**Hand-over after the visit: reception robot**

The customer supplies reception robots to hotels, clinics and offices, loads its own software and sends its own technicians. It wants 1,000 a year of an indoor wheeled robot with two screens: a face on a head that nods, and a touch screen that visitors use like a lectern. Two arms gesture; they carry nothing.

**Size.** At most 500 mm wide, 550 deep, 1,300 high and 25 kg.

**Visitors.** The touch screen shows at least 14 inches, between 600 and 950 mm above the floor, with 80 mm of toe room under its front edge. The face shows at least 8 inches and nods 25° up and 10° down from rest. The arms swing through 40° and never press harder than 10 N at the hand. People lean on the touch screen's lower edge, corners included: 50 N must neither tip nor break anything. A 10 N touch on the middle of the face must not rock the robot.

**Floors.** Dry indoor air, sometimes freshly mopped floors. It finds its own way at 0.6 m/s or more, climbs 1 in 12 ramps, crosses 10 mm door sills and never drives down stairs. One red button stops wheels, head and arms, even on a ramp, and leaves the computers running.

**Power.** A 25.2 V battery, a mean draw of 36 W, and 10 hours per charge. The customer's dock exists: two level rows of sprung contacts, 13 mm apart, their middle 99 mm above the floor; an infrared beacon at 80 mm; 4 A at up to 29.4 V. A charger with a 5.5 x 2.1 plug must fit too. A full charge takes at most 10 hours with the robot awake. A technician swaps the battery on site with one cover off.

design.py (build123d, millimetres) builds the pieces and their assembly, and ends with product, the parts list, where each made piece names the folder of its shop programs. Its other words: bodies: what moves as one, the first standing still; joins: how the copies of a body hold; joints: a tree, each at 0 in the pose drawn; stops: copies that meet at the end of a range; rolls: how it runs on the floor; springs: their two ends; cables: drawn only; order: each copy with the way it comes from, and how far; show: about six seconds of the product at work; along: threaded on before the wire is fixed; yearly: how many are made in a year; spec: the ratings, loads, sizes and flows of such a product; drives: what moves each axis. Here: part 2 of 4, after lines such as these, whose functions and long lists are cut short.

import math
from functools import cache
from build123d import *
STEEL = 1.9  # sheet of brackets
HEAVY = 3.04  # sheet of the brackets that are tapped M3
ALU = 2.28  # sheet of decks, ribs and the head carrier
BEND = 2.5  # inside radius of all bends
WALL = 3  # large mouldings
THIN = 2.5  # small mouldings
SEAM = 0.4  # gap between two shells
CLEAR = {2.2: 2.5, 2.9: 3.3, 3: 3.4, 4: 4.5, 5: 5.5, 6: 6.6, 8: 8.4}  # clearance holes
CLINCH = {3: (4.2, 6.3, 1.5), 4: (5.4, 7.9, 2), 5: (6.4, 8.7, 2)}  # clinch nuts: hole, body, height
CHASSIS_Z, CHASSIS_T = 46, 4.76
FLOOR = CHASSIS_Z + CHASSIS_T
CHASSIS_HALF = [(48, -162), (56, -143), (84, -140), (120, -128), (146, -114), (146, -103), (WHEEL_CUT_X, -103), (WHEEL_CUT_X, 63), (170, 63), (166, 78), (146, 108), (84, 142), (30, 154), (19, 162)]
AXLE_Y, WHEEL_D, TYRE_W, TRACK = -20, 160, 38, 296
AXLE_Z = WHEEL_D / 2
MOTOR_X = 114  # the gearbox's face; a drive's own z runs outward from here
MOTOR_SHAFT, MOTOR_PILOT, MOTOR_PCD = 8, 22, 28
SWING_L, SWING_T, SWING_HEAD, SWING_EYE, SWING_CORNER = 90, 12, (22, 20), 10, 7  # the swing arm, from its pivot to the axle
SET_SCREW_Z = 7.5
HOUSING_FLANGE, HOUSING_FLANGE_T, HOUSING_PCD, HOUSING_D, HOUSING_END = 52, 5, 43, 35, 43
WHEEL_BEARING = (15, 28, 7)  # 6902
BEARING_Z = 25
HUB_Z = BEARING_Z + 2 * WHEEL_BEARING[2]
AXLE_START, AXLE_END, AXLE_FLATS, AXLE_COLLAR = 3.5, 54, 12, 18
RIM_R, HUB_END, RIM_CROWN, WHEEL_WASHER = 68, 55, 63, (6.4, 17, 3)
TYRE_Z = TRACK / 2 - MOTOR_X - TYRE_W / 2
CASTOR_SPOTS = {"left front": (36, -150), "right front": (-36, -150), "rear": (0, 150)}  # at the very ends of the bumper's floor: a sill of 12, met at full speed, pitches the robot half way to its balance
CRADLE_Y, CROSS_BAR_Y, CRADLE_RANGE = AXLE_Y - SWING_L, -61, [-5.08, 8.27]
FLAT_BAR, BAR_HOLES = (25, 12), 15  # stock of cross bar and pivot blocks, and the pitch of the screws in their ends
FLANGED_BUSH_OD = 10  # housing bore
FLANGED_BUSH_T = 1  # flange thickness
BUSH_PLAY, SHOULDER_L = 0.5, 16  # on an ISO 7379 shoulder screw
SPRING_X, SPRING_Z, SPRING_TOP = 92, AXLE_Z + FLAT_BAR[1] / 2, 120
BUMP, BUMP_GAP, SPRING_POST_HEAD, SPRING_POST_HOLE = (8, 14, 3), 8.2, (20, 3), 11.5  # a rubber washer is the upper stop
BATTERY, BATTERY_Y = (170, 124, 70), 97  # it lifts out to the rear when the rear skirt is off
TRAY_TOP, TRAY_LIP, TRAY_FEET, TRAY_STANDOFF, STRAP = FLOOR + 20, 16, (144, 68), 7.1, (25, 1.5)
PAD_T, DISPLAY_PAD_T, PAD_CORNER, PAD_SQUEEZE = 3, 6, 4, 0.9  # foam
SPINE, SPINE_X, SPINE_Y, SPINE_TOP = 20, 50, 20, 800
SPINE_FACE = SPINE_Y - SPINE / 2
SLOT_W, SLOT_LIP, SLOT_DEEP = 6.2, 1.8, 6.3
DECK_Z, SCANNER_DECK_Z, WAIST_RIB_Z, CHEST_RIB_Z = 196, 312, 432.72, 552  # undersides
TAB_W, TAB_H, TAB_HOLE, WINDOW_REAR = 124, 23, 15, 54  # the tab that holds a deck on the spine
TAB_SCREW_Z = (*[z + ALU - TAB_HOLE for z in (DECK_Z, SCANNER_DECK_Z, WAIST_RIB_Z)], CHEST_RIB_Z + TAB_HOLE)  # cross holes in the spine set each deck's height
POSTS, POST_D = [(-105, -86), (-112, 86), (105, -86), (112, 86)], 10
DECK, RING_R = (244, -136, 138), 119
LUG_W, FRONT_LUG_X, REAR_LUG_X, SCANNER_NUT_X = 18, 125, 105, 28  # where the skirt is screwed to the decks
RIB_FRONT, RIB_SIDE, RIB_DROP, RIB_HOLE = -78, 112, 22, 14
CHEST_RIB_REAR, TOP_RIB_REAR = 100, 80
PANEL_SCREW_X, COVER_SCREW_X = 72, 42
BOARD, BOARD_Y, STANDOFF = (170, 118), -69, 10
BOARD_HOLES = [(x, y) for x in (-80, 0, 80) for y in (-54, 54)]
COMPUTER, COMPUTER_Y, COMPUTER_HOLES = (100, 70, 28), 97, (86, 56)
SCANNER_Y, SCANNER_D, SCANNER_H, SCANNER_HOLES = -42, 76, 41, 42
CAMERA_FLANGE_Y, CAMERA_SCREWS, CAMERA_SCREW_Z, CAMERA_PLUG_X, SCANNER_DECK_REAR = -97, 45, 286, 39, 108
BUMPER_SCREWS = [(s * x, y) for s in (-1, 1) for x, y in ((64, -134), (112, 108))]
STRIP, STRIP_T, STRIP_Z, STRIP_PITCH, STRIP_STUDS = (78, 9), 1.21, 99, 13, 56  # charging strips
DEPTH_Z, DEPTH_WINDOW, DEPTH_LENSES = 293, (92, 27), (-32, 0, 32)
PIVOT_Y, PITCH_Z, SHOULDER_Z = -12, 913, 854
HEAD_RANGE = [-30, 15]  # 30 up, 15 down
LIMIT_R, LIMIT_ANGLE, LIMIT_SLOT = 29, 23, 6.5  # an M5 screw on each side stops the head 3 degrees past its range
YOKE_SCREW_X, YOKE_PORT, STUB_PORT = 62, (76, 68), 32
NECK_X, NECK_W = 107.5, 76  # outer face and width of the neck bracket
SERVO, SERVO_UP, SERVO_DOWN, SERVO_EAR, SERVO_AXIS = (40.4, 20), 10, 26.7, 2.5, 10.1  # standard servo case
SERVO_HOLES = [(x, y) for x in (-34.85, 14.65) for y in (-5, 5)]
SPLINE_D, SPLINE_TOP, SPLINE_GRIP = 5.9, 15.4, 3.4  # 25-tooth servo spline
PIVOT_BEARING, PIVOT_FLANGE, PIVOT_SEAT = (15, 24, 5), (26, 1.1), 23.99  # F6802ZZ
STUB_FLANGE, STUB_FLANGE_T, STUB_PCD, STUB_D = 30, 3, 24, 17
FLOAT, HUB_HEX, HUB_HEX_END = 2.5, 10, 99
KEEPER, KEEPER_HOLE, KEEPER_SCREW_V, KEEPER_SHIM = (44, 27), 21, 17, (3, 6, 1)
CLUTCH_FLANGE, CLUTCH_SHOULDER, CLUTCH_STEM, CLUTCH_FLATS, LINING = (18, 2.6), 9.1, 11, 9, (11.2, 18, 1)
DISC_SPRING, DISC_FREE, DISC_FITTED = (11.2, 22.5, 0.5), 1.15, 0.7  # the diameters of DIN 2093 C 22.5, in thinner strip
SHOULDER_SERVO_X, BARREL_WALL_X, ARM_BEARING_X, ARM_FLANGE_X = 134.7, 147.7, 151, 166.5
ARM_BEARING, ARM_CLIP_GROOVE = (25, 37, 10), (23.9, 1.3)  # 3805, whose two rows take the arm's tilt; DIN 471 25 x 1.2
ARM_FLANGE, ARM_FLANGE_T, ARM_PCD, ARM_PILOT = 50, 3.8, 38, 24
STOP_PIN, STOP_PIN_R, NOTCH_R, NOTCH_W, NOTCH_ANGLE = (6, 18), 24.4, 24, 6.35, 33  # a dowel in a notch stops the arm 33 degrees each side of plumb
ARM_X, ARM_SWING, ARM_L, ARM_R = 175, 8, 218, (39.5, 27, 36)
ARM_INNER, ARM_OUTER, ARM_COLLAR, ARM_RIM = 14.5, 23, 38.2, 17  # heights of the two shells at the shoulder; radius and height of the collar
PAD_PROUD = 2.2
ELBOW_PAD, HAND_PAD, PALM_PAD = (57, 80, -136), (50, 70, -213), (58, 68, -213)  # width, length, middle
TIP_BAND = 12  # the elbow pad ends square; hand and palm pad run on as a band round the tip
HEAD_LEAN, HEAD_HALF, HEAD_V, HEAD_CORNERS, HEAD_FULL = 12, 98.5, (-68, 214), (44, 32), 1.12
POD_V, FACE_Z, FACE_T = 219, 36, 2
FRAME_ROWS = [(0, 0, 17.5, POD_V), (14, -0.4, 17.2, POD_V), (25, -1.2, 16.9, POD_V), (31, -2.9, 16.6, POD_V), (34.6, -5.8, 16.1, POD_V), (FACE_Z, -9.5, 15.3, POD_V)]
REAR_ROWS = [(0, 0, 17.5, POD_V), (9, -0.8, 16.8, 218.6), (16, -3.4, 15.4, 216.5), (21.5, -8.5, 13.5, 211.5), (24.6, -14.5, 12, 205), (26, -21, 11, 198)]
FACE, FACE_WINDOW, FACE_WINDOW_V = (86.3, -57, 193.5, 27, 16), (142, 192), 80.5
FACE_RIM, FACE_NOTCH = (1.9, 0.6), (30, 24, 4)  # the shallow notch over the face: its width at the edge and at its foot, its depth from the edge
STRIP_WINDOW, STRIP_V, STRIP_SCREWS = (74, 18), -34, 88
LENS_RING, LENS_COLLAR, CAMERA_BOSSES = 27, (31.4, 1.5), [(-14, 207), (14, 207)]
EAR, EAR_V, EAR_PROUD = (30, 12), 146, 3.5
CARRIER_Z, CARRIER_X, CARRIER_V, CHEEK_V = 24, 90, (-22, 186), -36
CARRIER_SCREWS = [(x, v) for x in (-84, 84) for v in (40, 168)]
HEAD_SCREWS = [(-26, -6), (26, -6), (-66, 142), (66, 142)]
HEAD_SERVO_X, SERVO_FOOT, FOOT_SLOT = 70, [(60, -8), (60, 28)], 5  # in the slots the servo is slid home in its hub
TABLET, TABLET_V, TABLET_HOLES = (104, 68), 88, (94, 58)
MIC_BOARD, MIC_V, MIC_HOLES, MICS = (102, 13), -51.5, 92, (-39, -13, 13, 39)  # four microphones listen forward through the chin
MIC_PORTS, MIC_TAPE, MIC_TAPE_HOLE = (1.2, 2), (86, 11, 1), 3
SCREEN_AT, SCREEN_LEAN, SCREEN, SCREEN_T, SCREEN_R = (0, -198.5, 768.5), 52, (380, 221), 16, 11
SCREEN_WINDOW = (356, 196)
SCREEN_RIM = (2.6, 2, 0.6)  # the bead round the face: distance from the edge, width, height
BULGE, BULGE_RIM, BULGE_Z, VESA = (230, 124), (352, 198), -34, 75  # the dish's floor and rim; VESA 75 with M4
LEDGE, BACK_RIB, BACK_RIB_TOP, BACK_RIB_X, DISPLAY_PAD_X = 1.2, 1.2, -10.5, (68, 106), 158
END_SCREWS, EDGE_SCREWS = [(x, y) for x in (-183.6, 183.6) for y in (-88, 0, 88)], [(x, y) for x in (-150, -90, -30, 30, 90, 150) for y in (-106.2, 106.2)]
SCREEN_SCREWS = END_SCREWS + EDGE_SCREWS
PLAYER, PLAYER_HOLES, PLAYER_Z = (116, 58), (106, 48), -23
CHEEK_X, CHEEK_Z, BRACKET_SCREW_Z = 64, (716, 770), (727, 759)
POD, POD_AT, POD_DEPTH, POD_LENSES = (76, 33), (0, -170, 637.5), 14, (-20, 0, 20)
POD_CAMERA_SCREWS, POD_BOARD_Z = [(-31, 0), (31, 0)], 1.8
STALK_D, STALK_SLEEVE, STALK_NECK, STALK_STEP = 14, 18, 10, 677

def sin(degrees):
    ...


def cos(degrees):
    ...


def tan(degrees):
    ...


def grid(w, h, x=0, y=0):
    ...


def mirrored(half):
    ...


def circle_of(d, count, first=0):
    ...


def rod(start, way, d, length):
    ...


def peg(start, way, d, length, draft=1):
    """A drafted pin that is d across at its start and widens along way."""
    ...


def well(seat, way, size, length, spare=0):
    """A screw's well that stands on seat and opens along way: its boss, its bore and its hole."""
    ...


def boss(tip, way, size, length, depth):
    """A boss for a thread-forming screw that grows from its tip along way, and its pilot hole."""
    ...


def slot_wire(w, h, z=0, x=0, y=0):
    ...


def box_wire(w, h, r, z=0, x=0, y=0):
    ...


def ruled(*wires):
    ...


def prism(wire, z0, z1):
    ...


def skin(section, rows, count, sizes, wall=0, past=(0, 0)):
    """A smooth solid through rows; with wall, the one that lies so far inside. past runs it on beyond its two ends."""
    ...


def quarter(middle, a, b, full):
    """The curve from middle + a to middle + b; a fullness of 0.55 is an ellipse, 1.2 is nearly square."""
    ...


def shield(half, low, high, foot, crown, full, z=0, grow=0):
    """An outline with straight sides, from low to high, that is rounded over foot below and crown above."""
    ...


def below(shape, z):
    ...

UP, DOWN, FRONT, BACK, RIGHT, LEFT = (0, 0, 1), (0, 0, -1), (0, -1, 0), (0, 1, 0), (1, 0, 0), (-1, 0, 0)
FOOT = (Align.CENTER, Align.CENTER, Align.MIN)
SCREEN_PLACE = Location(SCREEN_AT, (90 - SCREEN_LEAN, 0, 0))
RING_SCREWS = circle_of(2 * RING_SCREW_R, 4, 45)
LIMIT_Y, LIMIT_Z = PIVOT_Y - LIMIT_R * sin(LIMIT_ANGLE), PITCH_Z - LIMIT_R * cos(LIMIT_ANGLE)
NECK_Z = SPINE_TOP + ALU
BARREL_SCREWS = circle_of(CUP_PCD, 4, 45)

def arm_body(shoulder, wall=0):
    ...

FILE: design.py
def pad_wire(sizes, grow, z):
    w, length, middle = sizes
    low = middle - length / 2
    with BuildSketch() as outline:
        with Locations((0, middle)):
            SlotOverall(length + 2 * grow, w + 2 * grow, rotation=90)
        if sizes == ELBOW_PAD:
            with Locations((0, middle)):
                Rectangle(w + 2 * grow, length / 2 + grow, align=(Align.CENTER, Align.MAX))
        else:
            with Locations((0, low)):
                Rectangle(TIP_BAND + 2 * grow, 30)
    return Pos(0, 0, z) * outline.wire()


def arm_pad(sizes, shoulder):
    with BuildPart() as pad:
        add(arm_body(shoulder, -PAD_PROUD) & ruled(pad_wire(sizes, 0.3, SEAM / 2), pad_wire(sizes, -0.3, 40)))
        add(arm_body(shoulder, -0.05), mode=Mode.SUBTRACT)
        if sizes == PALM_PAD:  # its band hides the scar of the shell's gate, and leaves it room
            add(peg((0, 2.4 - ARM_L - ARM_R[2], 2.6), DOWN, 5.8, 3, 3), mode=Mode.SUBTRACT)
    return pad.part


def make_elbow_pad():
    return arm_pad(ELBOW_PAD, ARM_INNER)


def make_palm_pad():
    return arm_pad(PALM_PAD, ARM_INNER)


def make_hand_pad():
    return arm_pad(HAND_PAD, ARM_OUTER)


# ---- head
def head_wire(z, grow, pod, pod_v):
    """The head's outline, with the camera pod blended into its crown."""
    (low, high), (foot, crown), a = HEAD_V, HEAD_CORNERS, HEAD_HALF + grow
    top, blend = high + grow, 32
    edges = []
    for s in (1, -1):
        at = lambda x, v: (s * x, v, z)
        half = [quarter(at(0, low + foot), (0, -foot - grow, 0), (s * a, 0, 0), HEAD_FULL), Edge.make_line(at(a, low + foot), at(a, high - crown)),
                Edge.make_bezier(at(a, high - crown), at(a, top - 8), at(a - 9, top - 4.5), at(a - 35, top - 2.2), at(blend, top)),
                Edge.make_bezier(at(blend, top), at(pod + 5, top + 0.4), at(pod + 1.2, top + 1), at(pod * cos(12), pod_v + pod * sin(12)))]
        edges += half if s > 0 else [Edge.make_three_point_arc((pod * cos(12), pod_v + pod * sin(12), z), (0, pod_v + pod, z), at(pod * cos(12), pod_v + pod * sin(12))), *[e.reversed() for e in half[::-1]]]
    return Wire(edges)


@cache
def head_body(front, wall=0):
    return skin(head_wire, FRAME_ROWS if front else REAR_ROWS, 10, 2, wall, (bool(wall), 0))


def head_lap(wall, z0, z1, slope=-2):
    return ruled(*[head_wire(z, -wall + slope * tan(1) * abs(z), FRAME_ROWS[0][2] - wall + slope * tan(1) * abs(z), POD_V) for z in (z0, z1)])


def head_notches():
    """Both ears, both stub shafts and both limit screws pass between the two shells."""
    notches = [(EAR[0] + 0.3, (EAR[1] + 0.3) / 2, EAR_V), (STUB_D + 2.4, STUB_D / 2 + 1, 0)]
    limit = Wire.make_polygon([(1.5 - LIMIT_R + w, z) for w, z in ((-6.5, -5), (6.5, -5), (5.5, 18), (-5.5, 18))])
    return [Plane.YZ * prism(wire, s * x, s * 102) for wire, x in [*[(box_wire(w, 4 * r, r, x=v, y=-r), 93) for w, r, v in notches], (limit, 88)] for s in (1, -1)]


def face_prism(grow, z0, z1, draft=0):
    return ruled(shield(*FACE, 1.2, z0, grow), shield(*FACE, 1.2, z1, grow + draft))


HEAD_CEILING = FACE_Z - 2 * FACE_T
MIC_PINS = [(s * MIC_HOLES / 2, MIC_V) for s in (-1, 1)]


def make_head_frame():
    ceiling, (collar, proud) = HEAD_CEILING, LENS_COLLAR
    bosses = [boss((x, v, CARRIER_Z), UP, 2.9, 9, 8.4) for x, v in CARRIER_SCREWS] + [boss((x, v, 20), UP, 2.2, 13, 12) for x, v in CAMERA_BOSSES]
    with BuildPart() as frame:
        add([head_body(True), peg((0, POD_V, FACE_Z - 1), UP, collar, 1 + proud, -12)])
        add(below(head_body(True, THIN), ceiling).cut(*[b[0] for b in bosses]), mode=Mode.SUBTRACT)
        add([peg((x, v, ceiling - 3.4), UP, 2.9, 3.5) for x, v in MIC_PINS])  # they locate the microphone board
        add(head_lap(1.2, -0.5, 2.3), mode=Mode.SUBTRACT)
        add([face_prism(0.2, FACE_Z - FACE_T - 0.1, FACE_Z + 1, 0.1), prism(box_wire(156, 232, 6, y=71), ceiling - 1, FACE_Z)], mode=Mode.SUBTRACT)
        add([peg((0, POD_V, FACE_Z - 1.5), UP, LENS_RING + 0.3, 2 + proud, 3), rod((0, POD_V, ceiling - 1), UP, 15, 5)], mode=Mode.SUBTRACT)
        add([*[b[1] for b in bosses], *head_notches(), *[rod((x, MIC_V, ceiling - 1), UP, MIC_PORTS[1], 4) for x in MICS]], mode=Mode.SUBTRACT)
    return frame.part


def head_wells(spare=0):
    return [well((x, v, ALU - CARRIER_Z), UP, 3, 46, spare) for x, v in HEAD_SCREWS]


def head_vents():
    return [prism(slot_wire(56, 3, y=TABLET_V + 8 * k), 20, 28) for k in range(-2, 3)]


def make_head_rear():
    """Its own z points to the rear."""
    with BuildPart() as shell:
        add([head_body(False), head_lap(1.35, -2, 0)])
        add([head_body(False, THIN), head_lap(THIN, -3, 1, 1)], mode=Mode.SUBTRACT)
        add([w[0] for w in head_wells()])
        add([*[s for w in head_wells() for s in w[1:]], *head_notches(), *head_vents()], mode=Mode.SUBTRACT)
    return shell.part


def make_face_bezel():
    back, (rim, proud) = FACE_Z - FACE_T, FACE_RIM
    bosses = [boss((x, STRIP_V, back - 6), UP, 2.2, 7, 6.4) for x in (-STRIP_SCREWS / 2, STRIP_SCREWS / 2)]
    with BuildPart() as bezel:
        add(face_prism(0, back, FACE_Z + proud, -0.13))
        add(face_prism(-rim, FACE_Z, FACE_Z + 1, 0.4), mode=Mode.SUBTRACT)
        add([b[0] for b in bosses])
        add(ruled(*[slot_wire(STRIP_WINDOW[0] + g, STRIP_WINDOW[1] + g, z, y=STRIP_V) for z, g in ((FACE_Z - 0.1, 5), (FACE_Z + 0.8, 3))]))
        add(ruled(box_wire(32, 4, 1, FACE_Z - 0.1, y=STRIP_V - 12), box_wire(30, 3, 0.6, FACE_Z + 0.6, y=STRIP_V - 11.6)))  # the ledge under the strip's rim
        add([prism(box_wire(*FACE_WINDOW, 1, y=FACE_WINDOW_V), back - 1, FACE_Z + 1), prism(slot_wire(*STRIP_WINDOW, y=STRIP_V), back - 1, FACE_Z + 2)], mode=Mode.SUBTRACT)
        add([*[b[1] for b in bosses], *[rod((x, MIC_V, back - 1), UP, MIC_PORTS[0], 4) for x in MICS]], mode=Mode.SUBTRACT)
        wide, narrow, deep = FACE_NOTCH
        add(prism(Wire.make_polygon(mirrored([(narrow / 2, FACE[2] - deep), (wide / 2, FACE[2] - 0.9)])), FACE_Z - 0.3, FACE_Z + 1), mode=Mode.SUBTRACT)
        add(peg((0, FACE[2] - 6, FACE_Z - 0.5), UP, 2, 1, 10), mode=Mode.SUBTRACT)  # a blind dimple
    return bezel.part


def make_lens_ring():
    with BuildPart() as ring:
        with BuildSketch(Plane.XZ):
            r = LENS_RING / 2
            Polygon((7.3, 0), (r, 0), (r - 0.1, 2.4), (r - 0.8, 3), (r - 2.4, 3), (r - 3, 2.2), (r - 4.2, 2.2), (7.4, 1.1), align=None)
        revolve()
    return ring.part


def make_ear():
    """A side trim; its flange lies behind the head's wall."""
    (w, h), top = EAR, THIN + EAR_PROUD
    with BuildPart() as ear:
        add(ruled(slot_wire(w + 4, h + 3, -1.6), slot_wire(w + 3.9, h + 2.9, -0.2)))
        add(ruled(slot_wire(w, h, -0.2), slot_wire(w - 0.3, h - 0.3, top - 1.5), slot_wire(w - 3, h - 3, top)))
        add(ruled(slot_wire(w - 3.6, h - 3.6, -2), slot_wire(w - 4.4, h - 4.4, top - 2)), mode=Mode.SUBTRACT)
    return ear.part


# ---- chest screen and its sensor pod
def screen_wire(z, grow=0):
    return box_wire(SCREEN[0] + 2 * grow, SCREEN[1] + 2 * grow, SCREEN_R + grow, z)


def bezel_marks():
    """Three shallow, blind recesses in the lower edge; the middle one points down."""
    edge = Plane((0, 0.9 - SCREEN[1] / 2, -8), x_dir=RIGHT, z_dir=FRONT)
    arrow = Wire.make_polygon([(-5.5, 3), (-1, -3), (1, -3), (5.5, 3)])
    return [edge * prism(wire, 0, 3) for wire in (slot_wire(6, 3.5, x=-82), arrow, slot_wire(10, 4, x=84))]


def make_screen_bezel():
    seat, (edge, bead, proud) = THIN - SCREEN_T, SCREEN_RIM
    bosses = [boss((x, y, seat), UP, 2.2, -seat - 1, -seat - 2) for x, y in SCREEN_SCREWS]
    with BuildPart() as bezel:
        add(ruled(screen_wire(-SCREEN_T), screen_wire(0, -0.4)))
        fillet(bezel.edges().group_by(Axis.Z)[-1], 2)
        add(ruled(screen_wire(0, -edge), screen_wire(proud, -edge - 0.4)).cut(ruled(screen_wire(0, -edge - bead), screen_wire(proud, 0.4 - edge - bead))))
        add(ruled(screen_wire(-SCREEN_T - 1, -THIN), screen_wire(-2, -THIN - 0.3)), mode=Mode.SUBTRACT)
        add(ruled(screen_wire(-SCREEN_T - 1, LEDGE + 0.1 - THIN), screen_wire(seat, LEDGE - THIN)), mode=Mode.SUBTRACT)
        add([b[0] for b in bosses])
        add([ruled(*[box_wire(4, t, 0.3, z, x + math.copysign(2.6, x), y) for z, t in ((seat + 0.3, 1.3), (-1.5, 1.6))]) for x, y in END_SCREWS])  # ties to the wall
        add([*[b[1] for b in bosses], prism(box_wire(*SCREEN_WINDOW, 1), -3, 1), *bezel_marks()], mode=Mode.SUBTRACT)
    return bezel.part


def bulge(wall=0):
    """The dish, run on by 2 past its rim; with wall, the one that lies so much higher."""
    deep = -SCREEN_T - BULGE_Z
    rim = [v + (v - floor) * 2 / deep for floor, v in zip(BULGE, BULGE_RIM)]
    seats = [ruled(*[box_wire(66 + 4 * down, 82 + 4 * down, 4 + down, wall - SCREEN_T - down, s * (DISPLAY_PAD_X + 20)) for down in (0, deep)]) for s in (1, -1)]  # for the display's pads
    return ruled(box_wire(*BULGE, 16, BULGE_Z + wall), box_wire(*rim, 24, BULGE_Z + deep + 2 + wall)).cut(*seats)


def back_ribs():
    """A frame round the player board, and ribs from it and from the VESA bosses out to the rim."""
    span = BULGE_RIM[1]
    with BuildPart() as ribs:
        with BuildSketch(Plane.XY.offset(BACK_RIB_TOP)):
            with GridLocations(0, VESA, 1, 2):
                Rectangle(2 * DISPLAY_PAD_X - 28, BACK_RIB)
            with Locations(*[(s * x, 0) for x in BACK_RIB_X for s in (1, -1)]):
                Rectangle(BACK_RIB, span)
            with GridLocations(VESA, (span + VESA) / 2, 2, 2):
                Rectangle(BACK_RIB, (span - VESA) / 2)
        extrude(amount=BULGE_Z - BACK_RIB_TOP, taper=-0.55)
        add(prism(screen_wire(0), BULGE_Z - 1, THIN / 2 - SCREEN_T).cut(bulge(THIN / 2)), mode=Mode.SUBTRACT)
    return ribs.part


def make_screen_back():
    bosses, edge = [boss((x, y, PLAYER_Z), DOWN, 2.9, PLAYER_Z - BULGE_Z - 1, 9) for x, y in grid(*PLAYER_HOLES)], LEDGE - THIN - 0.25
    with BuildPart() as back:
        add([ruled(screen_wire(THIN - SCREEN_T, edge), screen_wire(-SCREEN_T, edge - 0.1)), bulge()])
        add(bulge(THIN), mode=Mode.SUBTRACT)
        add(back_ribs())
        add([*[b[0] for b in bosses], *[peg((x, y, BACK_RIB_TOP), DOWN, 9.2, BACK_RIB_TOP - BULGE_Z - 1, 0.7) for x, y in grid(VESA, VESA)]])
        add([*[b[1] for b in bosses], rod((0, 0, BULGE_Z - 1), UP, 22, 5)], mode=Mode.SUBTRACT)
        for x, y in grid(VESA, VESA):  # for brass inserts, in tubes that the ribs run into
            add([rod((x, y, BULGE_Z - 1), UP, 4.96, 11), peg((x, y, BULGE_Z + 9), UP, 6, -BULGE_Z - 9, 0.7)], mode=Mode.SUBTRACT)
        add([rod((x, y, -SCREEN_T - 1), UP, CLEAR[2.2], 5) for x, y in SCREEN_SCREWS], mode=Mode.SUBTRACT)
    return back.part


POD_SCREWS = [(-12.5, 11.8), (12.5, 11.8)]


def pod_body(wall=0):
    with BuildPart() as body:
        add(ruled(*[slot_wire(*[v - 2 * wall - 2 * z * tan(1.5) for v in POD], z) for z in (-bool(wall), POD_DEPTH - wall)]))
        fillet(body.edges().group_by(Axis.Z)[-1], 5 - wall)
    return body.part


def pod_notch():
    return rod((0, POD[1] / 2 - 4, 0), BACK, STALK_NECK + 0.1, 6)


def pod_lenses():
    return [peg((x, 0, POD_DEPTH - 4), UP, 14.4, 5) for x in POD_LENSES]


def make_pod_front():
    bosses = [boss((x, y, 0.2), UP, 2.2, POD_DEPTH - 2, 10.5) for x, y in POD_SCREWS] + [boss((x, y, POD_BOARD_Z), UP, 2.2, 10.5, 9) for x, y in POD_CAMERA_SCREWS]
    with BuildPart() as pod:
        add(pod_body())
        add(pod_body(THIN).cut(*[b[0] for b in bosses]), mode=Mode.SUBTRACT)
        add(ruled(slot_wire(60, 19, POD_DEPTH - 1), slot_wire(62, 21, POD_DEPTH + 0.1)), mode=Mode.SUBTRACT)
        add([*[b[1] for b in bosses], pod_notch(), *pod_lenses()], mode=Mode.SUBTRACT)
    return pod.part


def pod_wells(spare=0):
    return [well((x, y, -0.2), UP, 2.2, POD_DEPTH - 1, spare) for x, y in POD_SCREWS]


def make_pod_rear():
    with BuildPart() as pod:
        add(pod_body())
        add(pod_body(THIN), mode=Mode.SUBTRACT)
        add([w[0] & Pos(0, 0, -1) * pod_body(1) for w in pod_wells()])
        add([*[s for w in pod_wells() for s in w[1:]], pod_notch()], mode=Mode.SUBTRACT)
    return pod.part


# ---- sheet metal
def fold(corner, outward, along, t, width, height, holes=(), outline=None):
    """A flange and its bend. corner: the middle of the sharp outer edge; holes (x, y, d) and outline are measured from there, y along the flange."""
    r = BEND + t
    with BuildPart() as flange:
        with BuildSketch(Plane.YZ):
            with Locations((r, -r)):
                Circle(r)
                Circle(BEND, mode=Mode.SUBTRACT)
            Rectangle(r, r, align=(Align.MIN, Align.MAX), mode=Mode.INTERSECT)
        extrude(amount=width / 2, both=True)
        with BuildSketch() as leaf:
            if outline:
                add(outline)
            else:
                Polygon((-width / 2, r), (width / 2, r), (width / 2, height), (-width / 2, height), align=None)
                fillet(leaf.vertices().group_by(Axis.Y)[-1], 3)
            for x, y, d in holes:
                with Locations((x, y)):
                    Circle(d / 2, mode=Mode.SUBTRACT)
        extrude(amount=-t)
    return Plane(corner, x_dir=Vector(along).cross(Vector(outward)), z_dir=outward) * flange.part


def polygon(*points):
    with BuildSketch() as shape:
        Polygon(*points, align=None)
    return shape.sketch


def drilled(points, d):
    return [rod((x, y, -10), UP, d, 40) for x, y in points]


STEEL_R, HEAVY_R, ALU_R = BEND + STEEL, BEND + HEAVY, BEND + ALU
PIVOT_BLOCK_X = MOTOR_X - FLANGED_BUSH_T - BUSH_PLAY - FLAT_BAR[1] / 2
BLOCK_SCREWS = grid(2 * PIVOT_BLOCK_X, BAR_HOLES, 0, CRADLE_Y)
SPRING_POSTS = [(s * SPRING_X, CROSS_BAR_Y) for s in (1, -1)]
SPINES = [(-SPINE_X, SPINE_Y), (SPINE_X, SPINE_Y)]
TRAY_SCREWS = grid(*TRAY_FEET, 0, BATTERY_Y)
BOARD_SCREWS = [(x, BOARD_Y + y) for x, y in BOARD_HOLES]


def make_chassis():
    with BuildPart() as plate:
        with BuildSketch() as outline:
            Polygon(*mirrored(CHASSIS_HALF), align=None)
            fillet(outline.vertices(), 4)
            with Locations((0, BATTERY_Y - 14)):
                RectangleRounded(124, 70, 12, mode=Mode.SUBTRACT)  # under the pack
            with GridLocations(40, 12, 4, 4):
                with Locations((0, -74)):
                    SlotOverall(30, 6, mode=Mode.SUBTRACT)  # air comes in here
        extrude(amount=CHASSIS_T)
        add([*drilled(BLOCK_SCREWS + SPINES, CLEAR[5]), *drilled(POSTS + SPRING_POSTS + TRAY_SCREWS, CLEAR[4]), *drilled(CASTOR_SPOTS.values(), CLEAR[8])], mode=Mode.SUBTRACT)
        add(drilled(BUMPER_SCREWS, 4), mode=Mode.SUBTRACT)  # tapped
    return plate.part


def make_battery_tray():
    """Its lips hold the pack on all four sides; the strap passes between those at each end."""
    w, d = (v / 2 + 0.5 + ALU for v in BATTERY[:2])
    with BuildPart() as tray:
        with BuildSketch():
            Rectangle(2 * (w - ALU_R), 2 * (d - ALU_R))
            RectangleRounded(56, 102, 10, mode=Mode.SUBTRACT)
            with GridLocations(*TRAY_FEET, 2, 2):
                Circle(TRAY_STANDOFF / 2, mode=Mode.SUBTRACT)
        extrude(amount=ALU)
        add([fold((0, s * d, 0), (0, s, 0), UP, ALU, 120, TRAY_LIP) for s in (1, -1)])
        add([fold((s * w, y, 0), (s, 0, 0), UP, ALU, 36, TRAY_LIP) for s in (1, -1) for y in (-36, 36)])
    return tray.part


def spine_window():
    """The window through which spine and cables pass a deck, with the reliefs of its tab."""
    edge, w = SPINE_FACE - ALU_R, TAB_W / 2
    with BuildSketch() as window:
        Polygon(*mirrored([(w, edge), (w, edge - 3.5), (w + 3, edge - 3.5), (w + 3, WINDOW_REAR)]), align=None)
        fillet(window.vertices().group_by(Axis.Y)[0], 1.4)
        fillet(window.vertices().group_by(Axis.Y)[-1], 6)
    return window.sketch


def spine_tab(way):
    return fold((0, SPINE_FACE, ALU * (way == DOWN)), BACK, way, ALU, TAB_W, TAB_H, [(x, TAB_HOLE, CLINCH[5][0]) for x, _ in SPINES])


NUT_ROOM = 22
FRONT_W, REAR_W = 2 * PANEL_SCREW_X + 18, 2 * COVER_SCREW_X + NUT_ROOM  # the flanges that carry the covers


def rear_flange(y, x=COVER_SCREW_X):
    return fold((0, y, ALU), BACK, DOWN, ALU, 2 * x + NUT_ROOM, RIB_DROP, [(s * x, RIB_HOLE, CLINCH[4][0]) for s in (-1, 1)])


def make_electronics_deck():
    """Four lugs carry the skirt; the pack passes between those at the rear."""
    w, front, rear = DECK
    nose, tail = FRONT_LUG_X + LUG_W / 2, REAR_LUG_X + LUG_W / 2
    with BuildPart() as deck:
        with BuildSketch() as outline:
            Polygon(*mirrored([(nose, front + ALU_R), (nose, front + 20), (w / 2, front + 44), (w / 2, rear - 40), (tail, rear - 18), (tail, rear - ALU_R)]), align=None)
            fillet(outline.vertices().filter_by(lambda v: front + 10 < v.Y < rear - 10), 10)
            add(spine_window(), mode=Mode.SUBTRACT)
            with Locations((-100, -34), (100, -34)):
                SlotOverall(76, 18, rotation=90, mode=Mode.SUBTRACT)  # for the cables from below
            with Locations((0, BOARD_Y)):
                RectangleRounded(120, 56, 10, mode=Mode.SUBTRACT)
        extrude(amount=ALU)
        add(spine_tab(DOWN))
        for x, y, way, hole in ((FRONT_LUG_X, front, FRONT, CLEAR[2.9]), (REAR_LUG_X, rear, BACK, CLINCH[4][0])):
            add([fold((s * x, y, ALU), way, DOWN, ALU, LUG_W, RIB_DROP, [(0, RIB_HOLE, hole)]) for s in (1, -1)])
        add([*drilled(POSTS, CLEAR[4]), *drilled(BOARD_SCREWS, CLINCH[3][0]), *drilled(grid(*COMPUTER_HOLES, 0, COMPUTER_Y), CLEAR[3])], mode=Mode.SUBTRACT)
    return deck.part

def make_scanner_deck():
    front, rear, top, tail = CAMERA_FLANGE_Y, SCANNER_DECK_REAR, SCANNER_DECK_Z + ALU, SCANNER_NUT_X + NUT_ROOM / 2
    holes = [hole for s in (-1, 1) for hole in ((s * CAMERA_SCREWS / 2, top - CAMERA_SCREW_Z, CLEAR[3]), (s * PANEL_SCREW_X, RIB_HOLE, CLEAR[2.9]))]
    with BuildSketch() as leaf:
        Polygon(*mirrored([(FRONT_W / 2, ALU_R), (FRONT_W / 2, 35)]), align=None)
        fillet(leaf.vertices().group_by(Axis.Y)[-1], 3)
        with Locations(*[(s * CAMERA_PLUG_X, top - DEPTH_Z) for s in (1, -1)]):
            SlotOverall(18, 12, mode=Mode.SUBTRACT)  # for the camera's plug
    with BuildPart() as deck:
        with BuildSketch():
            Polygon(*mirrored([(FRONT_W / 2, front + ALU_R), (FRONT_W / 2, front + 12), (94, -56), (94, 56), (tail, rear - 12), (tail, rear - ALU_R)]), align=None)
            add(spine_window(), mode=Mode.SUBTRACT)
            with Locations((0, 78)):
                SlotOverall(76, 24, mode=Mode.SUBTRACT)
        extrude(amount=ALU)
        add([spine_tab(DOWN), fold((0, front, ALU), FRONT, DOWN, ALU, FRONT_W, 0, holes, leaf.sketch), rear_flange(rear, SCANNER_NUT_X)])
        add(drilled(grid(SCANNER_HOLES, SCANNER_HOLES, 0, SCANNER_Y), CLEAR[3]), mode=Mode.SUBTRACT)
    return deck.part


def make_waist_rib():
    with BuildPart() as rib:
        with BuildSketch():
            Circle(RING_R)
            add(spine_window(), mode=Mode.SUBTRACT)
            with Locations((0, 82)):
                SlotOverall(96, 30, mode=Mode.SUBTRACT)
            with Locations((0, -52)):
                SlotOverall(136, 70, mode=Mode.SUBTRACT)
        extrude(amount=ALU)
        add(spine_tab(DOWN))
        add(drilled(RING_SCREWS, CLINCH[3][0]), mode=Mode.SUBTRACT)
    return rib.part


def rib(rear):
    """A pan whose four flanges carry the chest panel, both torso shells and the rear cover."""
    side_w, nut = 44, CLINCH[4][0]
    with BuildPart() as pan:
        with BuildSketch():
            Polygon(*mirrored([(FRONT_W / 2, RIB_FRONT + ALU_R), (FRONT_W / 2, RIB_FRONT + 12), (RIB_SIDE - 12, -side_w / 2), (RIB_SIDE - ALU_R, -side_w / 2), (RIB_SIDE - ALU_R, side_w / 2),
                               (RIB_SIDE - 12, side_w / 2), (80, 62), (REAR_W / 2, rear - 12), (REAR_W / 2, rear - ALU_R)]), align=None)
        extrude(amount=ALU)
        add(fold((0, RIB_FRONT, ALU), FRONT, DOWN, ALU, FRONT_W, RIB_DROP, [(s * PANEL_SCREW_X, RIB_HOLE, CLEAR[2.9]) for s in (-1, 1)]))
        add(rear_flange(rear))
        add([fold((s * RIB_SIDE, 0, ALU), (s, 0, 0), DOWN, ALU, side_w, RIB_DROP, [(0, RIB_HOLE, nut)]) for s in (-1, 1)])
    return pan.part


def make_chest_rib():
    with BuildPart() as pan:
        add(rib(CHEST_RIB_REAR))
        with BuildSketch():
            add(spine_window())
            with Locations((0, -35)):
                SlotOverall(130, 44)
        extrude(amount=ALU, mode=Mode.SUBTRACT)
        add(spine_tab(UP))
    return pan.part


def make_top_rib():
    with BuildPart() as pan:
        add(rib(TOP_RIB_REAR))
        with BuildSketch():
            with Locations((0, PIVOT_Y)):
                SlotOverall(84, 40)
        extrude(amount=ALU, mode=Mode.SUBTRACT)
        add([*drilled(SPINES, CLEAR[5]), *drilled([(-YOKE_SCREW_X, PIVOT_Y), (YOKE_SCREW_X, PIVOT_Y)], CLEAR[2.9])], mode=Mode.SUBTRACT)
    return pan.part


STUB_SCREWS = circle_of(STUB_PCD, 3, 90)


def make_neck_bracket():
    """Its origin lies under the axis of the head."""
    w, pitch, shoulder = NECK_W / 2, PITCH_Z - NECK_Z, SHOULDER_Z - NECK_Z
    with BuildSketch() as cheek:
        Polygon(*mirrored([(w, HEAVY_R), (w, shoulder + 14), (17, pitch + 18)]), align=None)
        fillet(cheek.vertices().filter_by(lambda v: v.Y > shoulder), 12)
    with BuildPart() as bracket:
        with BuildSketch():
            Polygon(*mirrored([(NECK_X - HEAVY_R, -w), (NECK_X - HEAVY_R, w), (80, w), (70, w + 5)]), align=None)
            SlotOverall(84, 40, mode=Mode.SUBTRACT)
        extrude(amount=HEAVY)
        for s in (1, -1):
            tapped = [(x, pitch + y, 3) for x, y in STUB_SCREWS] + [(s * x, shoulder + y, 3) for x, y in BARREL_SCREWS]
            limit = (s * (LIMIT_Y - PIVOT_Y), LIMIT_Z - NECK_Z, CLINCH[5][0])
            add(fold((s * NECK_X, 0, 0), (s, 0, 0), UP, HEAVY, NECK_W, 0, [(0, pitch, STUB_D + 0.2), (0, shoulder, 32), limit, *tapped], cheek.sketch))
        add([*drilled([(x, y - PIVOT_Y) for x, y in SPINES], CLEAR[5]), *drilled([(-YOKE_SCREW_X, 0), (YOKE_SCREW_X, 0)], CLEAR[2.9])], mode=Mode.SUBTRACT)
    return bracket.part


def make_screen_bracket():
    """Drawn in the screen's frame: a VESA 75 plate, two cheeks, and two tabs for the spine."""
    screen, h, (low, high) = Plane(SCREEN_PLACE), 92, CHEEK_Z
    point = screen.to_local_coords
    way = lambda v: point(screen.origin + Vector(v))
    with BuildPart() as bracket:
        with BuildSketch(Plane.XY.offset(BULGE_Z - STEEL)):
            Rectangle(2 * (CHEEK_X - STEEL_R), h)
            Circle(13, mode=Mode.SUBTRACT)
            with GridLocations(VESA, VESA, 2, 2):
                Circle(CLEAR[4] / 2, mode=Mode.SUBTRACT)
        extrude(amount=STEEL)
        for s in (1, -1):
            ends = [point(Vector(0, SPINE_FACE - STEEL_R, z)) for z in CHEEK_Z]
            corners = [(h / 2 * s, STEEL_R), *[(-s * p.Y, BULGE_Z - p.Z) for p in ends], (-h / 2 * s, STEEL_R)]
            add(fold((s * CHEEK_X, 0, BULGE_Z), (s, 0, 0), DOWN, STEEL, h, 0, outline=polygon(*corners[::s])))
            holes = [(z - (low + high) / 2, CHEEK_X - SPINE_X, CLINCH[5][0]) for z in BRACKET_SCREW_Z]
            add(fold(point(Vector(s * CHEEK_X, SPINE_FACE, (low + high) / 2)), way(BACK), (-s, 0, 0), STEEL, high - low, 24, holes))
    return bracket.part


KEEPER_SCREWS = [(s * KEEPER_SCREW_V, 0) for s in (1, -1)]


def carrier_cheek(s):
    """The limit screw runs in its curved slot."""
    (low, _), rear = CARRIER_V, CARRIER_Z + 16.5
    angles = [HEAD_LEAN - pitch - LIMIT_ANGLE for pitch in (HEAD_RANGE[0] - 1.5, 0, HEAD_RANGE[1] + 1.5)]
    with BuildSketch() as cheek:
        with Locations((s * (low - CHEEK_V) / 2, (ALU_R + rear) / 2)):
            Rectangle(-low - CHEEK_V, rear - ALU_R)
        fillet(cheek.vertices().group_by(Axis.Y)[-1], 8)
        fillet(cheek.vertices().filter_by(lambda v: s * v.X > LIMIT_R and v.Y < CARRIER_Z), 4)
        SlotArc(Edge.make_three_point_arc(*[(s * LIMIT_R * cos(a), CARRIER_Z + LIMIT_R * sin(a)) for a in angles]), LIMIT_SLOT, mode=Mode.SUBTRACT)
        if s > 0:
            with Locations(*[(v, CARRIER_Z) for v, _ in KEEPER_SCREWS]):
                Circle(CLINCH[3][0] / 2, mode=Mode.SUBTRACT)
    return cheek.sketch


def make_head_carrier():
    """Drawn in the head's frame."""
    (low, high), web, ear = CARRIER_V, CARRIER_X - ALU_R, CARRIER_X + 1
    cheeks = {s: carrier_cheek(s) for s in (1, -1)}
    with BuildPart() as carrier:
        with BuildSketch(Plane.XY.offset(CARRIER_Z - ALU)) as outline:
            Polygon(*mirrored([(web, low), (web, 26), (ear, 32), (ear, high - 8), (ear - 14, high)]), align=None)
            with Locations((-66, TABLET_V), (66, TABLET_V)):
                SlotOverall(70, 20, rotation=90, mode=Mode.SUBTRACT)
            with Locations((-20, 26)):
                SlotOverall(84, 26, mode=Mode.SUBTRACT)  # for the display's and the sensor strip's cables
            with Locations(*SERVO_FOOT):
                SlotOverall(FOOT_SLOT, CLEAR[3], mode=Mode.SUBTRACT)
        extrude(amount=ALU)
        add([fold((s * CARRIER_X, 0, CARRIER_Z), (s, 0, 0), DOWN, ALU, -2 * low, 0, [(0, CARRIER_Z, PIVOT_SEAT)], cheek) for s, cheek in cheeks.items()])
        add([*drilled(CARRIER_SCREWS, CLEAR[2.9]), *drilled(HEAD_SCREWS + HEAD_STANDOFFS, CLINCH[3][0])], mode=Mode.SUBTRACT)
    return carrier.part


HEAD_STANDOFFS = grid(*TABLET_HOLES, 0, TABLET_V)


def make_servo_bracket():
    """Drawn in the head's frame. The servo floats 0.7 in it, finds its place in the hub, and is then screwed tight."""
    top, middle, w, face = CARRIER_Z - ALU, SERVO[0] / 2 - SERVO_AXIS, 62, HEAD_SERVO_X + SERVO_EAR + HEAVY
    with BuildSketch() as leaf:
        Polygon(*mirrored([(w / 2, HEAVY_R), (w / 2, top + 15)]), align=None)
        fillet(leaf.vertices().group_by(Axis.Y)[-1], 3)
        with Locations((0, top)):
            RectangleRounded(SERVO[0] + 1.6, SERVO[1] + 1.6, 0.8, mode=Mode.SUBTRACT)
    with BuildPart() as bracket:
        with BuildSketch(Plane.XY.offset(top - HEAVY)) as foot:
            with Locations((face - HEAVY_R, middle)):
                Rectangle(19, w, align=(Align.MAX, Align.CENTER))
            fillet(foot.vertices().group_by(Axis.X)[0], 3)
        extrude(amount=HEAVY)
        add(fold((face, middle, top), RIGHT, DOWN, HEAVY, w, 0, [(x + middle, top + y, 3) for x, y in SERVO_HOLES], leaf.sketch))
        add(drilled(SERVO_FOOT, 3), mode=Mode.SUBTRACT)  # tapped
    return bracket.part


def make_bearing_keeper():
    """It stands on two shims that are 0.1 thinner than the bearing's flange, and so clamps it."""
    with BuildPart() as keeper:
        with BuildSketch():
            RectangleRounded(*KEEPER, 10)
            Circle(KEEPER_HOLE / 2, mode=Mode.SUBTRACT)
            with Locations(*KEEPER_SCREWS):
                Circle(CLEAR[3] / 2, mode=Mode.SUBTRACT)
        extrude(amount=STEEL)
    return keeper.part


def make_clutch_washer():
    with BuildPart() as washer:
        with BuildSketch():
            Circle(LINING[1] / 2)
        extrude(amount=STEEL)
        with BuildSketch():
            Circle(CLUTCH_STEM / 2 + 0.1)
            Rectangle(CLUTCH_FLATS + 0.2, 2 * CLUTCH_STEM, mode=Mode.INTERSECT)
        extrude(amount=STEEL, mode=Mode.SUBTRACT)
    return washer.part


def make_charging_strip():
    with BuildPart() as strip:
        with BuildSketch():
            RectangleRounded(*STRIP, 1.5)
            with GridLocations(STRIP_STUDS, 0, 2, 1):
                Circle(1.5, mode=Mode.SUBTRACT)
        extrude(amount=STRIP_T)
    return strip.part


def make_battery_pad():
    with BuildPart() as pad:
        with BuildSketch():
            RectangleRounded(32, BATTERY[1] - 14, PAD_CORNER)
        extrude(amount=PAD_T)
    return pad.part


def make_display_pad():
    with BuildPart() as pad:
        with BuildSketch():
            RectangleRounded(24, 80, PAD_CORNER)
        extrude(amount=DISPLAY_PAD_T)
    return pad.part


def make_microphone_tape():
    """Double-sided foam that seals each microphone to its own port."""
    with BuildPart() as tape:
        with BuildSketch():
            RectangleRounded(*MIC_TAPE[:2], PAD_CORNER)
            with Locations(*[(x, 0) for x in MICS]):
                Circle(MIC_TAPE_HOLE / 2, mode=Mode.SUBTRACT)
        extrude(amount=MIC_TAPE[2])
    return tape.part


# ---- sawn, turned and milled
def spine_section():
    half = SPINE / 2
    slot = [(-SLOT_W / 2, -half), (-SLOT_W / 2, SLOT_LIP - half), (-5.5, SLOT_LIP - half), (-5.5, 3.4 - half), (-2.6, SLOT_DEEP - half)]
    side = [(1 - half, -half), *mirrored(slot), (half - 1, -half)]
    return [(round(x * cos(a) - y * sin(a), 3), round(x * sin(a) + y * cos(a), 3)) for a in (0, 90, 180, 270) for x, y in side]


SPINE_L, SPINE_CORE, SPINE_THREAD, SPINE_HOLE = SPINE_TOP - FLOOR, 4.2, 16, 5.2


def make_spine():
    with BuildPart() as upright:
        with BuildSketch():
            Polygon(*spine_section(), align=None)
            Circle(SPINE_CORE / 2, mode=Mode.SUBTRACT)
        extrude(amount=SPINE_L)
        add([rod((0, 0, 0), UP, 5, SPINE_THREAD), rod((0, 0, SPINE_L), DOWN, 5, SPINE_THREAD)], mode=Mode.SUBTRACT)  # tapped M5
        add([rod((0, -SPINE, z - FLOOR), BACK, SPINE_HOLE, 2 * SPINE) for z in TAB_SCREW_Z + BRACKET_SCREW_Z], mode=Mode.SUBTRACT)
    return upright.part


def tapped_hole(at, way, d, core, thread, depth):
    """A blind tapped hole with the drill's point."""
    tip = Solid.make_cone(core / 2, 0, core / 2 / tan(59), Plane(Vector(at) + Vector(way) * depth, z_dir=way))
    return [rod(at, way, d, thread), rod(at, way, core, depth), tip]


POST_L, POST_THREAD = DECK_Z - FLOOR, (4, 3.3, 11, 14)


def make_post():
    with BuildPart() as post:
        Cylinder(POST_D / 2, POST_L, align=FOOT)
        chamfer(post.edges().filter_by(GeomType.CIRCLE), 0.5)
        add([*tapped_hole((0, 0, 0), UP, *POST_THREAD), *tapped_hole((0, 0, POST_L), DOWN, *POST_THREAD)], mode=Mode.SUBTRACT)
    return post.part


MOTOR_SCREWS, HOUSING_SCREWS = circle_of(MOTOR_PCD, 4, 45), circle_of(HOUSING_PCD, 4, 45)
MOTOR_SCREW_SEAT, MOTOR_SCREW_SINK, BAR_SCREW_SEAT, BAR_SCREW_SINK = 7, 6.5, 6.5, 9.5
MOTOR_BORE, BAR_THREAD, KEY_HOLE = MOTOR_PILOT + 0.04, (5, 4.2, 13, 16), 4.5
BAR_SCREWS = [(CROSS_BAR_Y - AXLE_Y + s * BAR_HOLES / 2, 0) for s in (-1, 1)]


def make_swing_arm():
    """It carries one drive, and is the same either way up."""
    (w, h), nose = SWING_HEAD, -SWING_L - SWING_EYE
    with BuildPart() as arm:
        with BuildSketch() as outline:
            Polygon((nose, -SWING_EYE), (-w, -h), (w, -h), (w, h), (-w, h), (nose, SWING_EYE), align=None)
            fillet(outline.vertices(), SWING_CORNER)
        extrude(amount=SWING_T)
        with Locations((0, 0, SWING_T)):
            Hole(MOTOR_BORE / 2)
            with Locations((-SWING_L, 0)):
                Hole(FLANGED_BUSH_OD / 2)
            with Locations(*MOTOR_SCREWS):
                CounterBoreHole(CLEAR[3] / 2, MOTOR_SCREW_SINK / 2, SWING_T - MOTOR_SCREW_SEAT)
            with Locations(*BAR_SCREWS):
                CounterBoreHole(CLEAR[5] / 2, BAR_SCREW_SINK / 2, SWING_T - BAR_SCREW_SEAT)
            with Locations(*HOUSING_SCREWS):
                Hole(2)  # tapped M4
        add(rod((0, -h, SET_SCREW_Z), BACK, KEY_HOLE, 2 * h), mode=Mode.SUBTRACT)  # a key reaches the set screw through it
    return arm.part


CROSS_BAR_L, PIVOT_BLOCK_L = 2 * MOTOR_X, AXLE_Z + SWING_EYE - FLOOR
SPRING_POST_HOLES = [MOTOR_X - SPRING_X, MOTOR_X + SPRING_X]


def end_holes(z, way):
    return [s for x in (-BAR_HOLES / 2, BAR_HOLES / 2) for s in tapped_hole((x, 0, z), way, *BAR_THREAD)]


def make_cross_bar():
    """It makes one cradle of both swing arms, so that the body cannot roll on its springs."""
    with BuildPart() as bar:
        Box(*FLAT_BAR, CROSS_BAR_L, align=FOOT)
        add([*end_holes(0, UP), *end_holes(CROSS_BAR_L, DOWN)], mode=Mode.SUBTRACT)
        add([rod((0, -FLAT_BAR[1], z), BACK, SPRING_POST_HOLE, 2 * FLAT_BAR[1]) for z in SPRING_POST_HOLES], mode=Mode.SUBTRACT)
    return bar.part


def make_pivot_block():
    with BuildPart() as pivot:
        Box(*FLAT_BAR, PIVOT_BLOCK_L, align=FOOT)
        add([*end_holes(0, UP), rod((0, -FLAT_BAR[1], AXLE_Z - FLOOR), BACK, 6, 2 * FLAT_BAR[1])], mode=Mode.SUBTRACT)  # tapped M5 and M6
    return pivot.part


def turned(points):
    with BuildPart() as piece:
        with BuildSketch(Plane.XZ):
            Polygon(*points, align=None)
        revolve()
    return piece.part


HOUSING_BORE, HOUSING_RELIEF, CIRCLIP_GROOVE = 17, 24, (29.4, 1.3)  # DIN 472 28 x 1.2


def housing_profile():
    """Its three runs: the side toward the motor, the outside, and the bore from the outer end inward. The bearings slide into its H7 seat."""
    seat, spigot, flange = WHEEL_BEARING[1] / 2 + 0.005, MOTOR_PILOT / 2, SWING_T + HOUSING_FLANGE_T
    return ([(spigot - 0.4, SWING_T - 2), (spigot, SWING_T - 1.6), (spigot, SWING_T), (HOUSING_FLANGE / 2, SWING_T)],
            [(HOUSING_FLANGE / 2, flange), (HOUSING_D / 2, flange), (HOUSING_D / 2, HOUSING_END - 0.5), (HOUSING_D / 2 - 0.5, HOUSING_END)],
            [(seat + 0.5, HOUSING_END), (seat, HOUSING_END - 0.5), (seat, BEARING_Z), (HOUSING_RELIEF / 2, BEARING_Z), (HOUSING_RELIEF / 2, BEARING_Z - 6), (HOUSING_BORE / 2, BEARING_Z - 6), (HOUSING_BORE / 2, SWING_T - 2)])


def make_bearing_housing():
    with BuildPart() as housing:
        add(turned([point for run in housing_profile() for point in run]))
        add([rod((0, 0, HUB_Z), UP, *CIRCLIP_GROOVE), *drilled(HOUSING_SCREWS, CLEAR[4])], mode=Mode.SUBTRACT)
    return housing.part


AXLE_SOCKET, AXLE_THREAD, FLATS_Z = (MOTOR_SHAFT + 0.02, 7.8, 18, 19.5), (6, 5, 13, 16), HUB_Z + 2  # holes: size, drill, depth, drilled depth


def axle_profile():
    """Its two runs, from the motor's end to the collar and from there to the wheel's end."""
    r, collar = WHEEL_BEARING[0] / 2, AXLE_COLLAR / 2
    return ([(r - 0.5, AXLE_START), (r, AXLE_START + 0.5), (r, BEARING_Z - 4), (collar, BEARING_Z - 4)],
            [(collar, BEARING_Z), (r + 0.005, BEARING_Z), (r + 0.005, HUB_Z), (r - 0.05, HUB_Z + 0.5), (r - 0.05, AXLE_END - 0.7), (r - 0.75, AXLE_END)])


def make_axle():
    inner, outer = axle_profile()
    with BuildPart() as axle:
        add(turned([(0, AXLE_START), *inner, *outer, (0, AXLE_END)]))
        add(tapped_hole((0, 0, AXLE_START), UP, *AXLE_SOCKET), mode=Mode.SUBTRACT)  # reamed for the motor's shaft
        add(tapped_hole((0, 0, AXLE_END), DOWN, *AXLE_THREAD), mode=Mode.SUBTRACT)
        add(rod((0, 0, SET_SCREW_Z), BACK, 4, AXLE_COLLAR / 2), mode=Mode.SUBTRACT)  # tapped M4
        with Locations(*[(s * (AXLE_FLATS / 2 + 2), 0, FLATS_Z) for s in (1, -1)]):
            Box(4, AXLE_COLLAR, AXLE_END, align=FOOT, mode=Mode.SUBTRACT)  # the flats that drive the wheel
    return axle.part


def make_wheel_rim():
    start, shoulder, nose = TYRE_Z - 1.5, TYRE_Z + TYRE_W - 1, 9.5
    with BuildPart() as rim:
        add(turned([(0, HUB_Z), (nose, HUB_Z), (nose + 1.2, HUB_END - WALL), (14.5, HUB_END - WALL), (16.5, RIM_CROWN - WALL), (48, RIM_CROWN - WALL), (54, RIM_CROWN - 5), (56, shoulder - WALL), (RIM_R - 3.7, shoulder - WALL),
                    (RIM_R - WALL, start), (RIM_R + 3, start), (RIM_R + 2.9, TYRE_Z), (RIM_R, TYRE_Z), (RIM_R - 0.7, shoulder), (58.5, shoulder), (56.5, RIM_CROWN - 2.8), (48.5, RIM_CROWN), (14, RIM_CROWN), (12, HUB_END), (0, HUB_END)]))
        for a in range(0, 360, 60):  # ribs
            add(Rot(0, 0, a) * ruled(box_wire(46, 1.6, 0.5, HOUSING_END + 3, 32), box_wire(46.4, 2.1, 0.5, RIM_CROWN - WALL + 0.5, 32)).cut(peg((0, 0, HUB_END - 1), UP, 27, 9, 12)))
        add(peg((0, 0, FLATS_Z + 0.3), DOWN, WHEEL_BEARING[0] + 0.5, 3), mode=Mode.SUBTRACT)
        with BuildSketch(Plane.XY.offset(HUB_END)):  # the bore with its flats, snug at the outer end
            Circle(WHEEL_BEARING[0] / 2)
            Rectangle(AXLE_FLATS + 0.06, 20, mode=Mode.INTERSECT)
        extrude(amount=HUB_Z - HUB_END, taper=-0.6, mode=Mode.SUBTRACT)
    return rim.part


def make_tyre():
    with BuildPart() as tyre:
        with BuildSketch(Plane.XZ) as section:
            Polygon((RIM_R, TYRE_Z), (WHEEL_D / 2 - 0.4, TYRE_Z), (WHEEL_D / 2, TYRE_Z + TYRE_W / 2), (WHEEL_D / 2 - 0.4, TYRE_Z + TYRE_W), (RIM_R - 0.72, TYRE_Z + TYRE_W), align=None)
            fillet(section.vertices().filter_by(lambda v: WHEEL_D / 2 - 1 < v.X < WHEEL_D / 2 - 0.1), 6)
        revolve()
        # cross grooves on both sides of a plain middle rib; they draw along the axle
        add([Rot(0, 0, turn + 10 * k) * block(5, 2.5, TYRE_W / 2, 0.4, z, x=WHEEL_D / 2) for turn, z in ((0, TYRE_Z - 3), (5, TYRE_Z + TYRE_W / 2 + 3)) for k in range(36)], mode=Mode.SUBTRACT)
    return tyre.part


BUMP_Z = SPRING_Z + BUMP_GAP


def spring_post_profile():
    """From its foot: the stem that passes the cross bar, the shoulder for the rubber washer, the spring's guide, and the head."""
    (stem, guide, thick), (head, high), top = BUMP, SPRING_POST_HEAD, SPRING_TOP - FLOOR
    shoulder = BUMP_Z + thick - FLOOR
    return [(stem / 2 - 0.3, 0), (stem / 2, 0.3), (stem / 2, shoulder), (guide / 2, shoulder), (guide / 2, top), (head / 2, top), (head / 2, top + high)]


def make_spring_post():
    profile = spring_post_profile()
    with BuildPart() as post:
        add(turned([(0, 0), *profile, (0, profile[-1][1])]))
        add(tapped_hole((0, 0, 0), UP, *POST_THREAD), mode=Mode.SUBTRACT)
    return post.part


def spline_section(grow=0):
    return [((SPLINE_D / 2 + grow - 0.25 * (k % 2)) * cos(7.2 * k), (SPLINE_D / 2 + grow - 0.25 * (k % 2)) * sin(7.2 * k)) for k in range(50)]


SOCKET_D, SOCKET_DEEP, SOCKET_MOUTH, SPLINE_SEAT = 5.4, 4.6, 6.6, SPLINE_TOP - SPLINE_GRIP
JOURNAL = PIVOT_BEARING[0] / 2 - 0.01
HUB_THREAD = (6, 5, 11)  # size, drill, depth
SHAFT_MOUTH, SHAFT_SEAT = SHOULDER_SERVO_X + SPLINE_SEAT - ARM_FLANGE_X, ARM_BEARING_X - ARM_FLANGE_X  # where the clutch hub and the bearing begin, from the arm's flange
# along a clutch, from the mouth of its hub: the flange's face, the shaft's end, the seat of the springs, the hub's end
CLUTCH_FACE, CLUTCH_BACK = CLUTCH_SHOULDER + CLUTCH_FLANGE[1], WALL - SHAFT_MOUTH
CLUTCH_SEAT = CLUTCH_BACK + LINING[2] + STEEL
CLUTCH_END, CLUTCH_FLATS_Z = CLUTCH_SEAT + 2 * DISC_FITTED, CLUTCH_BACK + 0.2


def splined_hub(inner, outer):
    """A hub with the servo's spline in one end and a thread in the other."""
    (size, core, deep), end = HUB_THREAD, outer[-1][1]
    with BuildPart() as hub:
        add(turned([(core / 2, 0), *inner, *outer, (core / 2, end)]))
        add([rod((0, 0, 0), UP, SOCKET_D, SOCKET_DEEP), rod((0, 0, end), DOWN, size, deep)], mode=Mode.SUBTRACT)
        Cone(SOCKET_MOUTH / 2, SOCKET_MOUTH / 2 - 1, 1, align=FOOT, mode=Mode.SUBTRACT)  # lead-in
        with BuildSketch():  # broached
            Polygon(*spline_section(0.03), align=None)
        extrude(amount=SPLINE_GRIP, mode=Mode.SUBTRACT)
    return hub.part


def clutch_profile():
    """Its two runs, from the servo's end to the flange and from there along the stem."""
    flange, r = CLUTCH_FLANGE[0] / 2, CLUTCH_STEM / 2 - 0.02
    return ([(JOURNAL - 0.4, 0), (JOURNAL, 0.4), (JOURNAL, CLUTCH_SHOULDER), (flange, CLUTCH_SHOULDER)],
            [(flange, CLUTCH_FACE), (r, CLUTCH_FACE), (r, CLUTCH_END - 0.3), (r - 0.3, CLUTCH_END)])


def make_clutch_hub():
    """It slides on the servo's spline; the clutch screw holds it."""
    with BuildPart() as hub:
        add(splined_hub(*clutch_profile()))
        with Locations(*[(s * (CLUTCH_FLATS / 2 + 2), 0, CLUTCH_FLATS_Z) for s in (1, -1)]):
            Box(4, CLUTCH_STEM, CLUTCH_END, align=FOOT, mode=Mode.SUBTRACT)
    return hub.part


HUB_MOUTH, RING_X = HEAD_SERVO_X + SPLINE_SEAT, CARRIER_X + PIVOT_FLANGE[1]  # where the servo hub begins, and where the head's bearings end
HUB_HEX_Z, HUB_HEX_CORNERS = RING_X - HUB_MOUTH - 0.3, HUB_HEX / cos(30)


def servo_hub_profile():
    """Its two runs, along the collar and from there along journal and hexagon."""
    collar, r, seat, end = STUB_D / 2, HUB_HEX_CORNERS / 2 - 0.1, RING_X - PIVOT_BEARING[2] - HUB_MOUTH, HUB_HEX_END - HUB_MOUTH
    return ([(collar - 0.4, 0), (collar, 0.4)],
            [(collar, seat), (JOURNAL, seat), (JOURNAL, HUB_HEX_Z - 0.4), (JOURNAL - 0.4, HUB_HEX_Z), (r, HUB_HEX_Z), (r, end - 1), (r - 1, end)])


def make_servo_hub():
    with BuildPart() as hub:
        add(splined_hub(*servo_hub_profile()))
        with BuildSketch(Plane.XY.offset(HUB_HEX_Z)):
            Circle(STUB_D / 2)
            RegularPolygon(HUB_HEX / 2 - 0.01, 6, major_radius=False, mode=Mode.SUBTRACT)
        extrude(amount=HUB_HEX_END - HUB_MOUTH, mode=Mode.SUBTRACT)
    return hub.part


STUB_SHOULDER, STUB_SOCKET = NECK_X - RING_X, (HUB_HEX + 0.04, HUB_HEX_END - RING_X + 0.5, 12)  # the hexagon socket: flats, depth, mouth
STUB_L, SOCKET_RELIEF = STUB_SHOULDER + PIVOT_BEARING[2] + FLOAT + 0.6, 1.5
STUB_HEAD = [(STUB_D / 2, 0), (STUB_FLANGE / 2, 0), (STUB_FLANGE / 2, STUB_FLANGE_T)]
DRIVE_STUB = [(STUB_D / 2 - 0.3, -STUB_SHOULDER), (STUB_D / 2, 0.3 - STUB_SHOULDER), *STUB_HEAD]
CABLE_STUB = [(JOURNAL - 0.4, -STUB_L), (JOURNAL, 0.4 - STUB_L), (JOURNAL, FLOAT - STUB_SHOULDER), (STUB_D / 2, FLOAT - STUB_SHOULDER), *STUB_HEAD]
CABLE_BORE, CABLE_MOUTH = 12.5, 1  # it passes the 10 x 5 plug of the head's lead


def make_drive_stub():
    (flats, deep, mouth), r = STUB_SOCKET, CLEAR[6] / 2
    floor = deep + SOCKET_RELIEF - STUB_SHOULDER
    with BuildPart() as shaft:
        add(turned([(mouth / 2, -STUB_SHOULDER), *DRIVE_STUB, (r, STUB_FLANGE_T), (r, floor), (HUB_HEX / 2, floor), (HUB_HEX / 2, (mouth - HUB_HEX) / 2 - STUB_SHOULDER)]))
        with BuildSketch(Plane.XY.offset(-STUB_SHOULDER)):  # broached
            RegularPolygon(flats / 2, 6, major_radius=False)
        extrude(amount=deep, mode=Mode.SUBTRACT)
        add(drilled(STUB_SCREWS, CLEAR[3]), mode=Mode.SUBTRACT)
    return shaft.part


def make_cable_stub():
    r = CABLE_BORE / 2
    with BuildPart() as shaft:
        add(turned([(r, -STUB_L), *CABLE_STUB, (r + CABLE_MOUTH, STUB_FLANGE_T), (r, STUB_FLANGE_T - CABLE_MOUTH)]))
        add(drilled(STUB_SCREWS, CLEAR[3]), mode=Mode.SUBTRACT)
    return shaft.part


def shaft_profile():
    """Its three runs: from the servo's end to the flange, from there to the pilot, and the bore for the clutch; z = 0 is the face that the arm is screwed to."""
    start, shoulder, end, r = SHAFT_SEAT - 2.9, SHAFT_SEAT + ARM_BEARING[2], SHAFT_MOUTH + CLUTCH_BACK, ARM_BEARING[0] / 2
    face, bore, room = SHAFT_MOUTH + CLUTCH_FACE + LINING[2], CLUTCH_STEM / 2 + 0.01, CLUTCH_FLANGE[0] / 2 + 0.5
    return ([(r - 0.5, start), (r - 0.03, start + 0.5), (r - 0.03, SHAFT_SEAT - 1), (r + 0.005, SHAFT_SEAT - 0.5), (r + 0.005, shoulder), (r + 1.5, shoulder), (r + 1.5, -ARM_FLANGE_T), (ARM_FLANGE / 2, -ARM_FLANGE_T)],
            [(ARM_FLANGE / 2, 0), (ARM_PILOT / 2, 0), (ARM_PILOT / 2, end - 0.5), (ARM_PILOT / 2 - 0.5, end)],
            [(room + 0.5, start), (room, start + 0.5), (room, face), (bore + 0.3, face), (bore, face + 0.3), (bore, end)])


def notch_arc():
    return [(NOTCH_R * sin(a), NOTCH_R * cos(a)) for a in (-NOTCH_ANGLE, 0, NOTCH_ANGLE)]
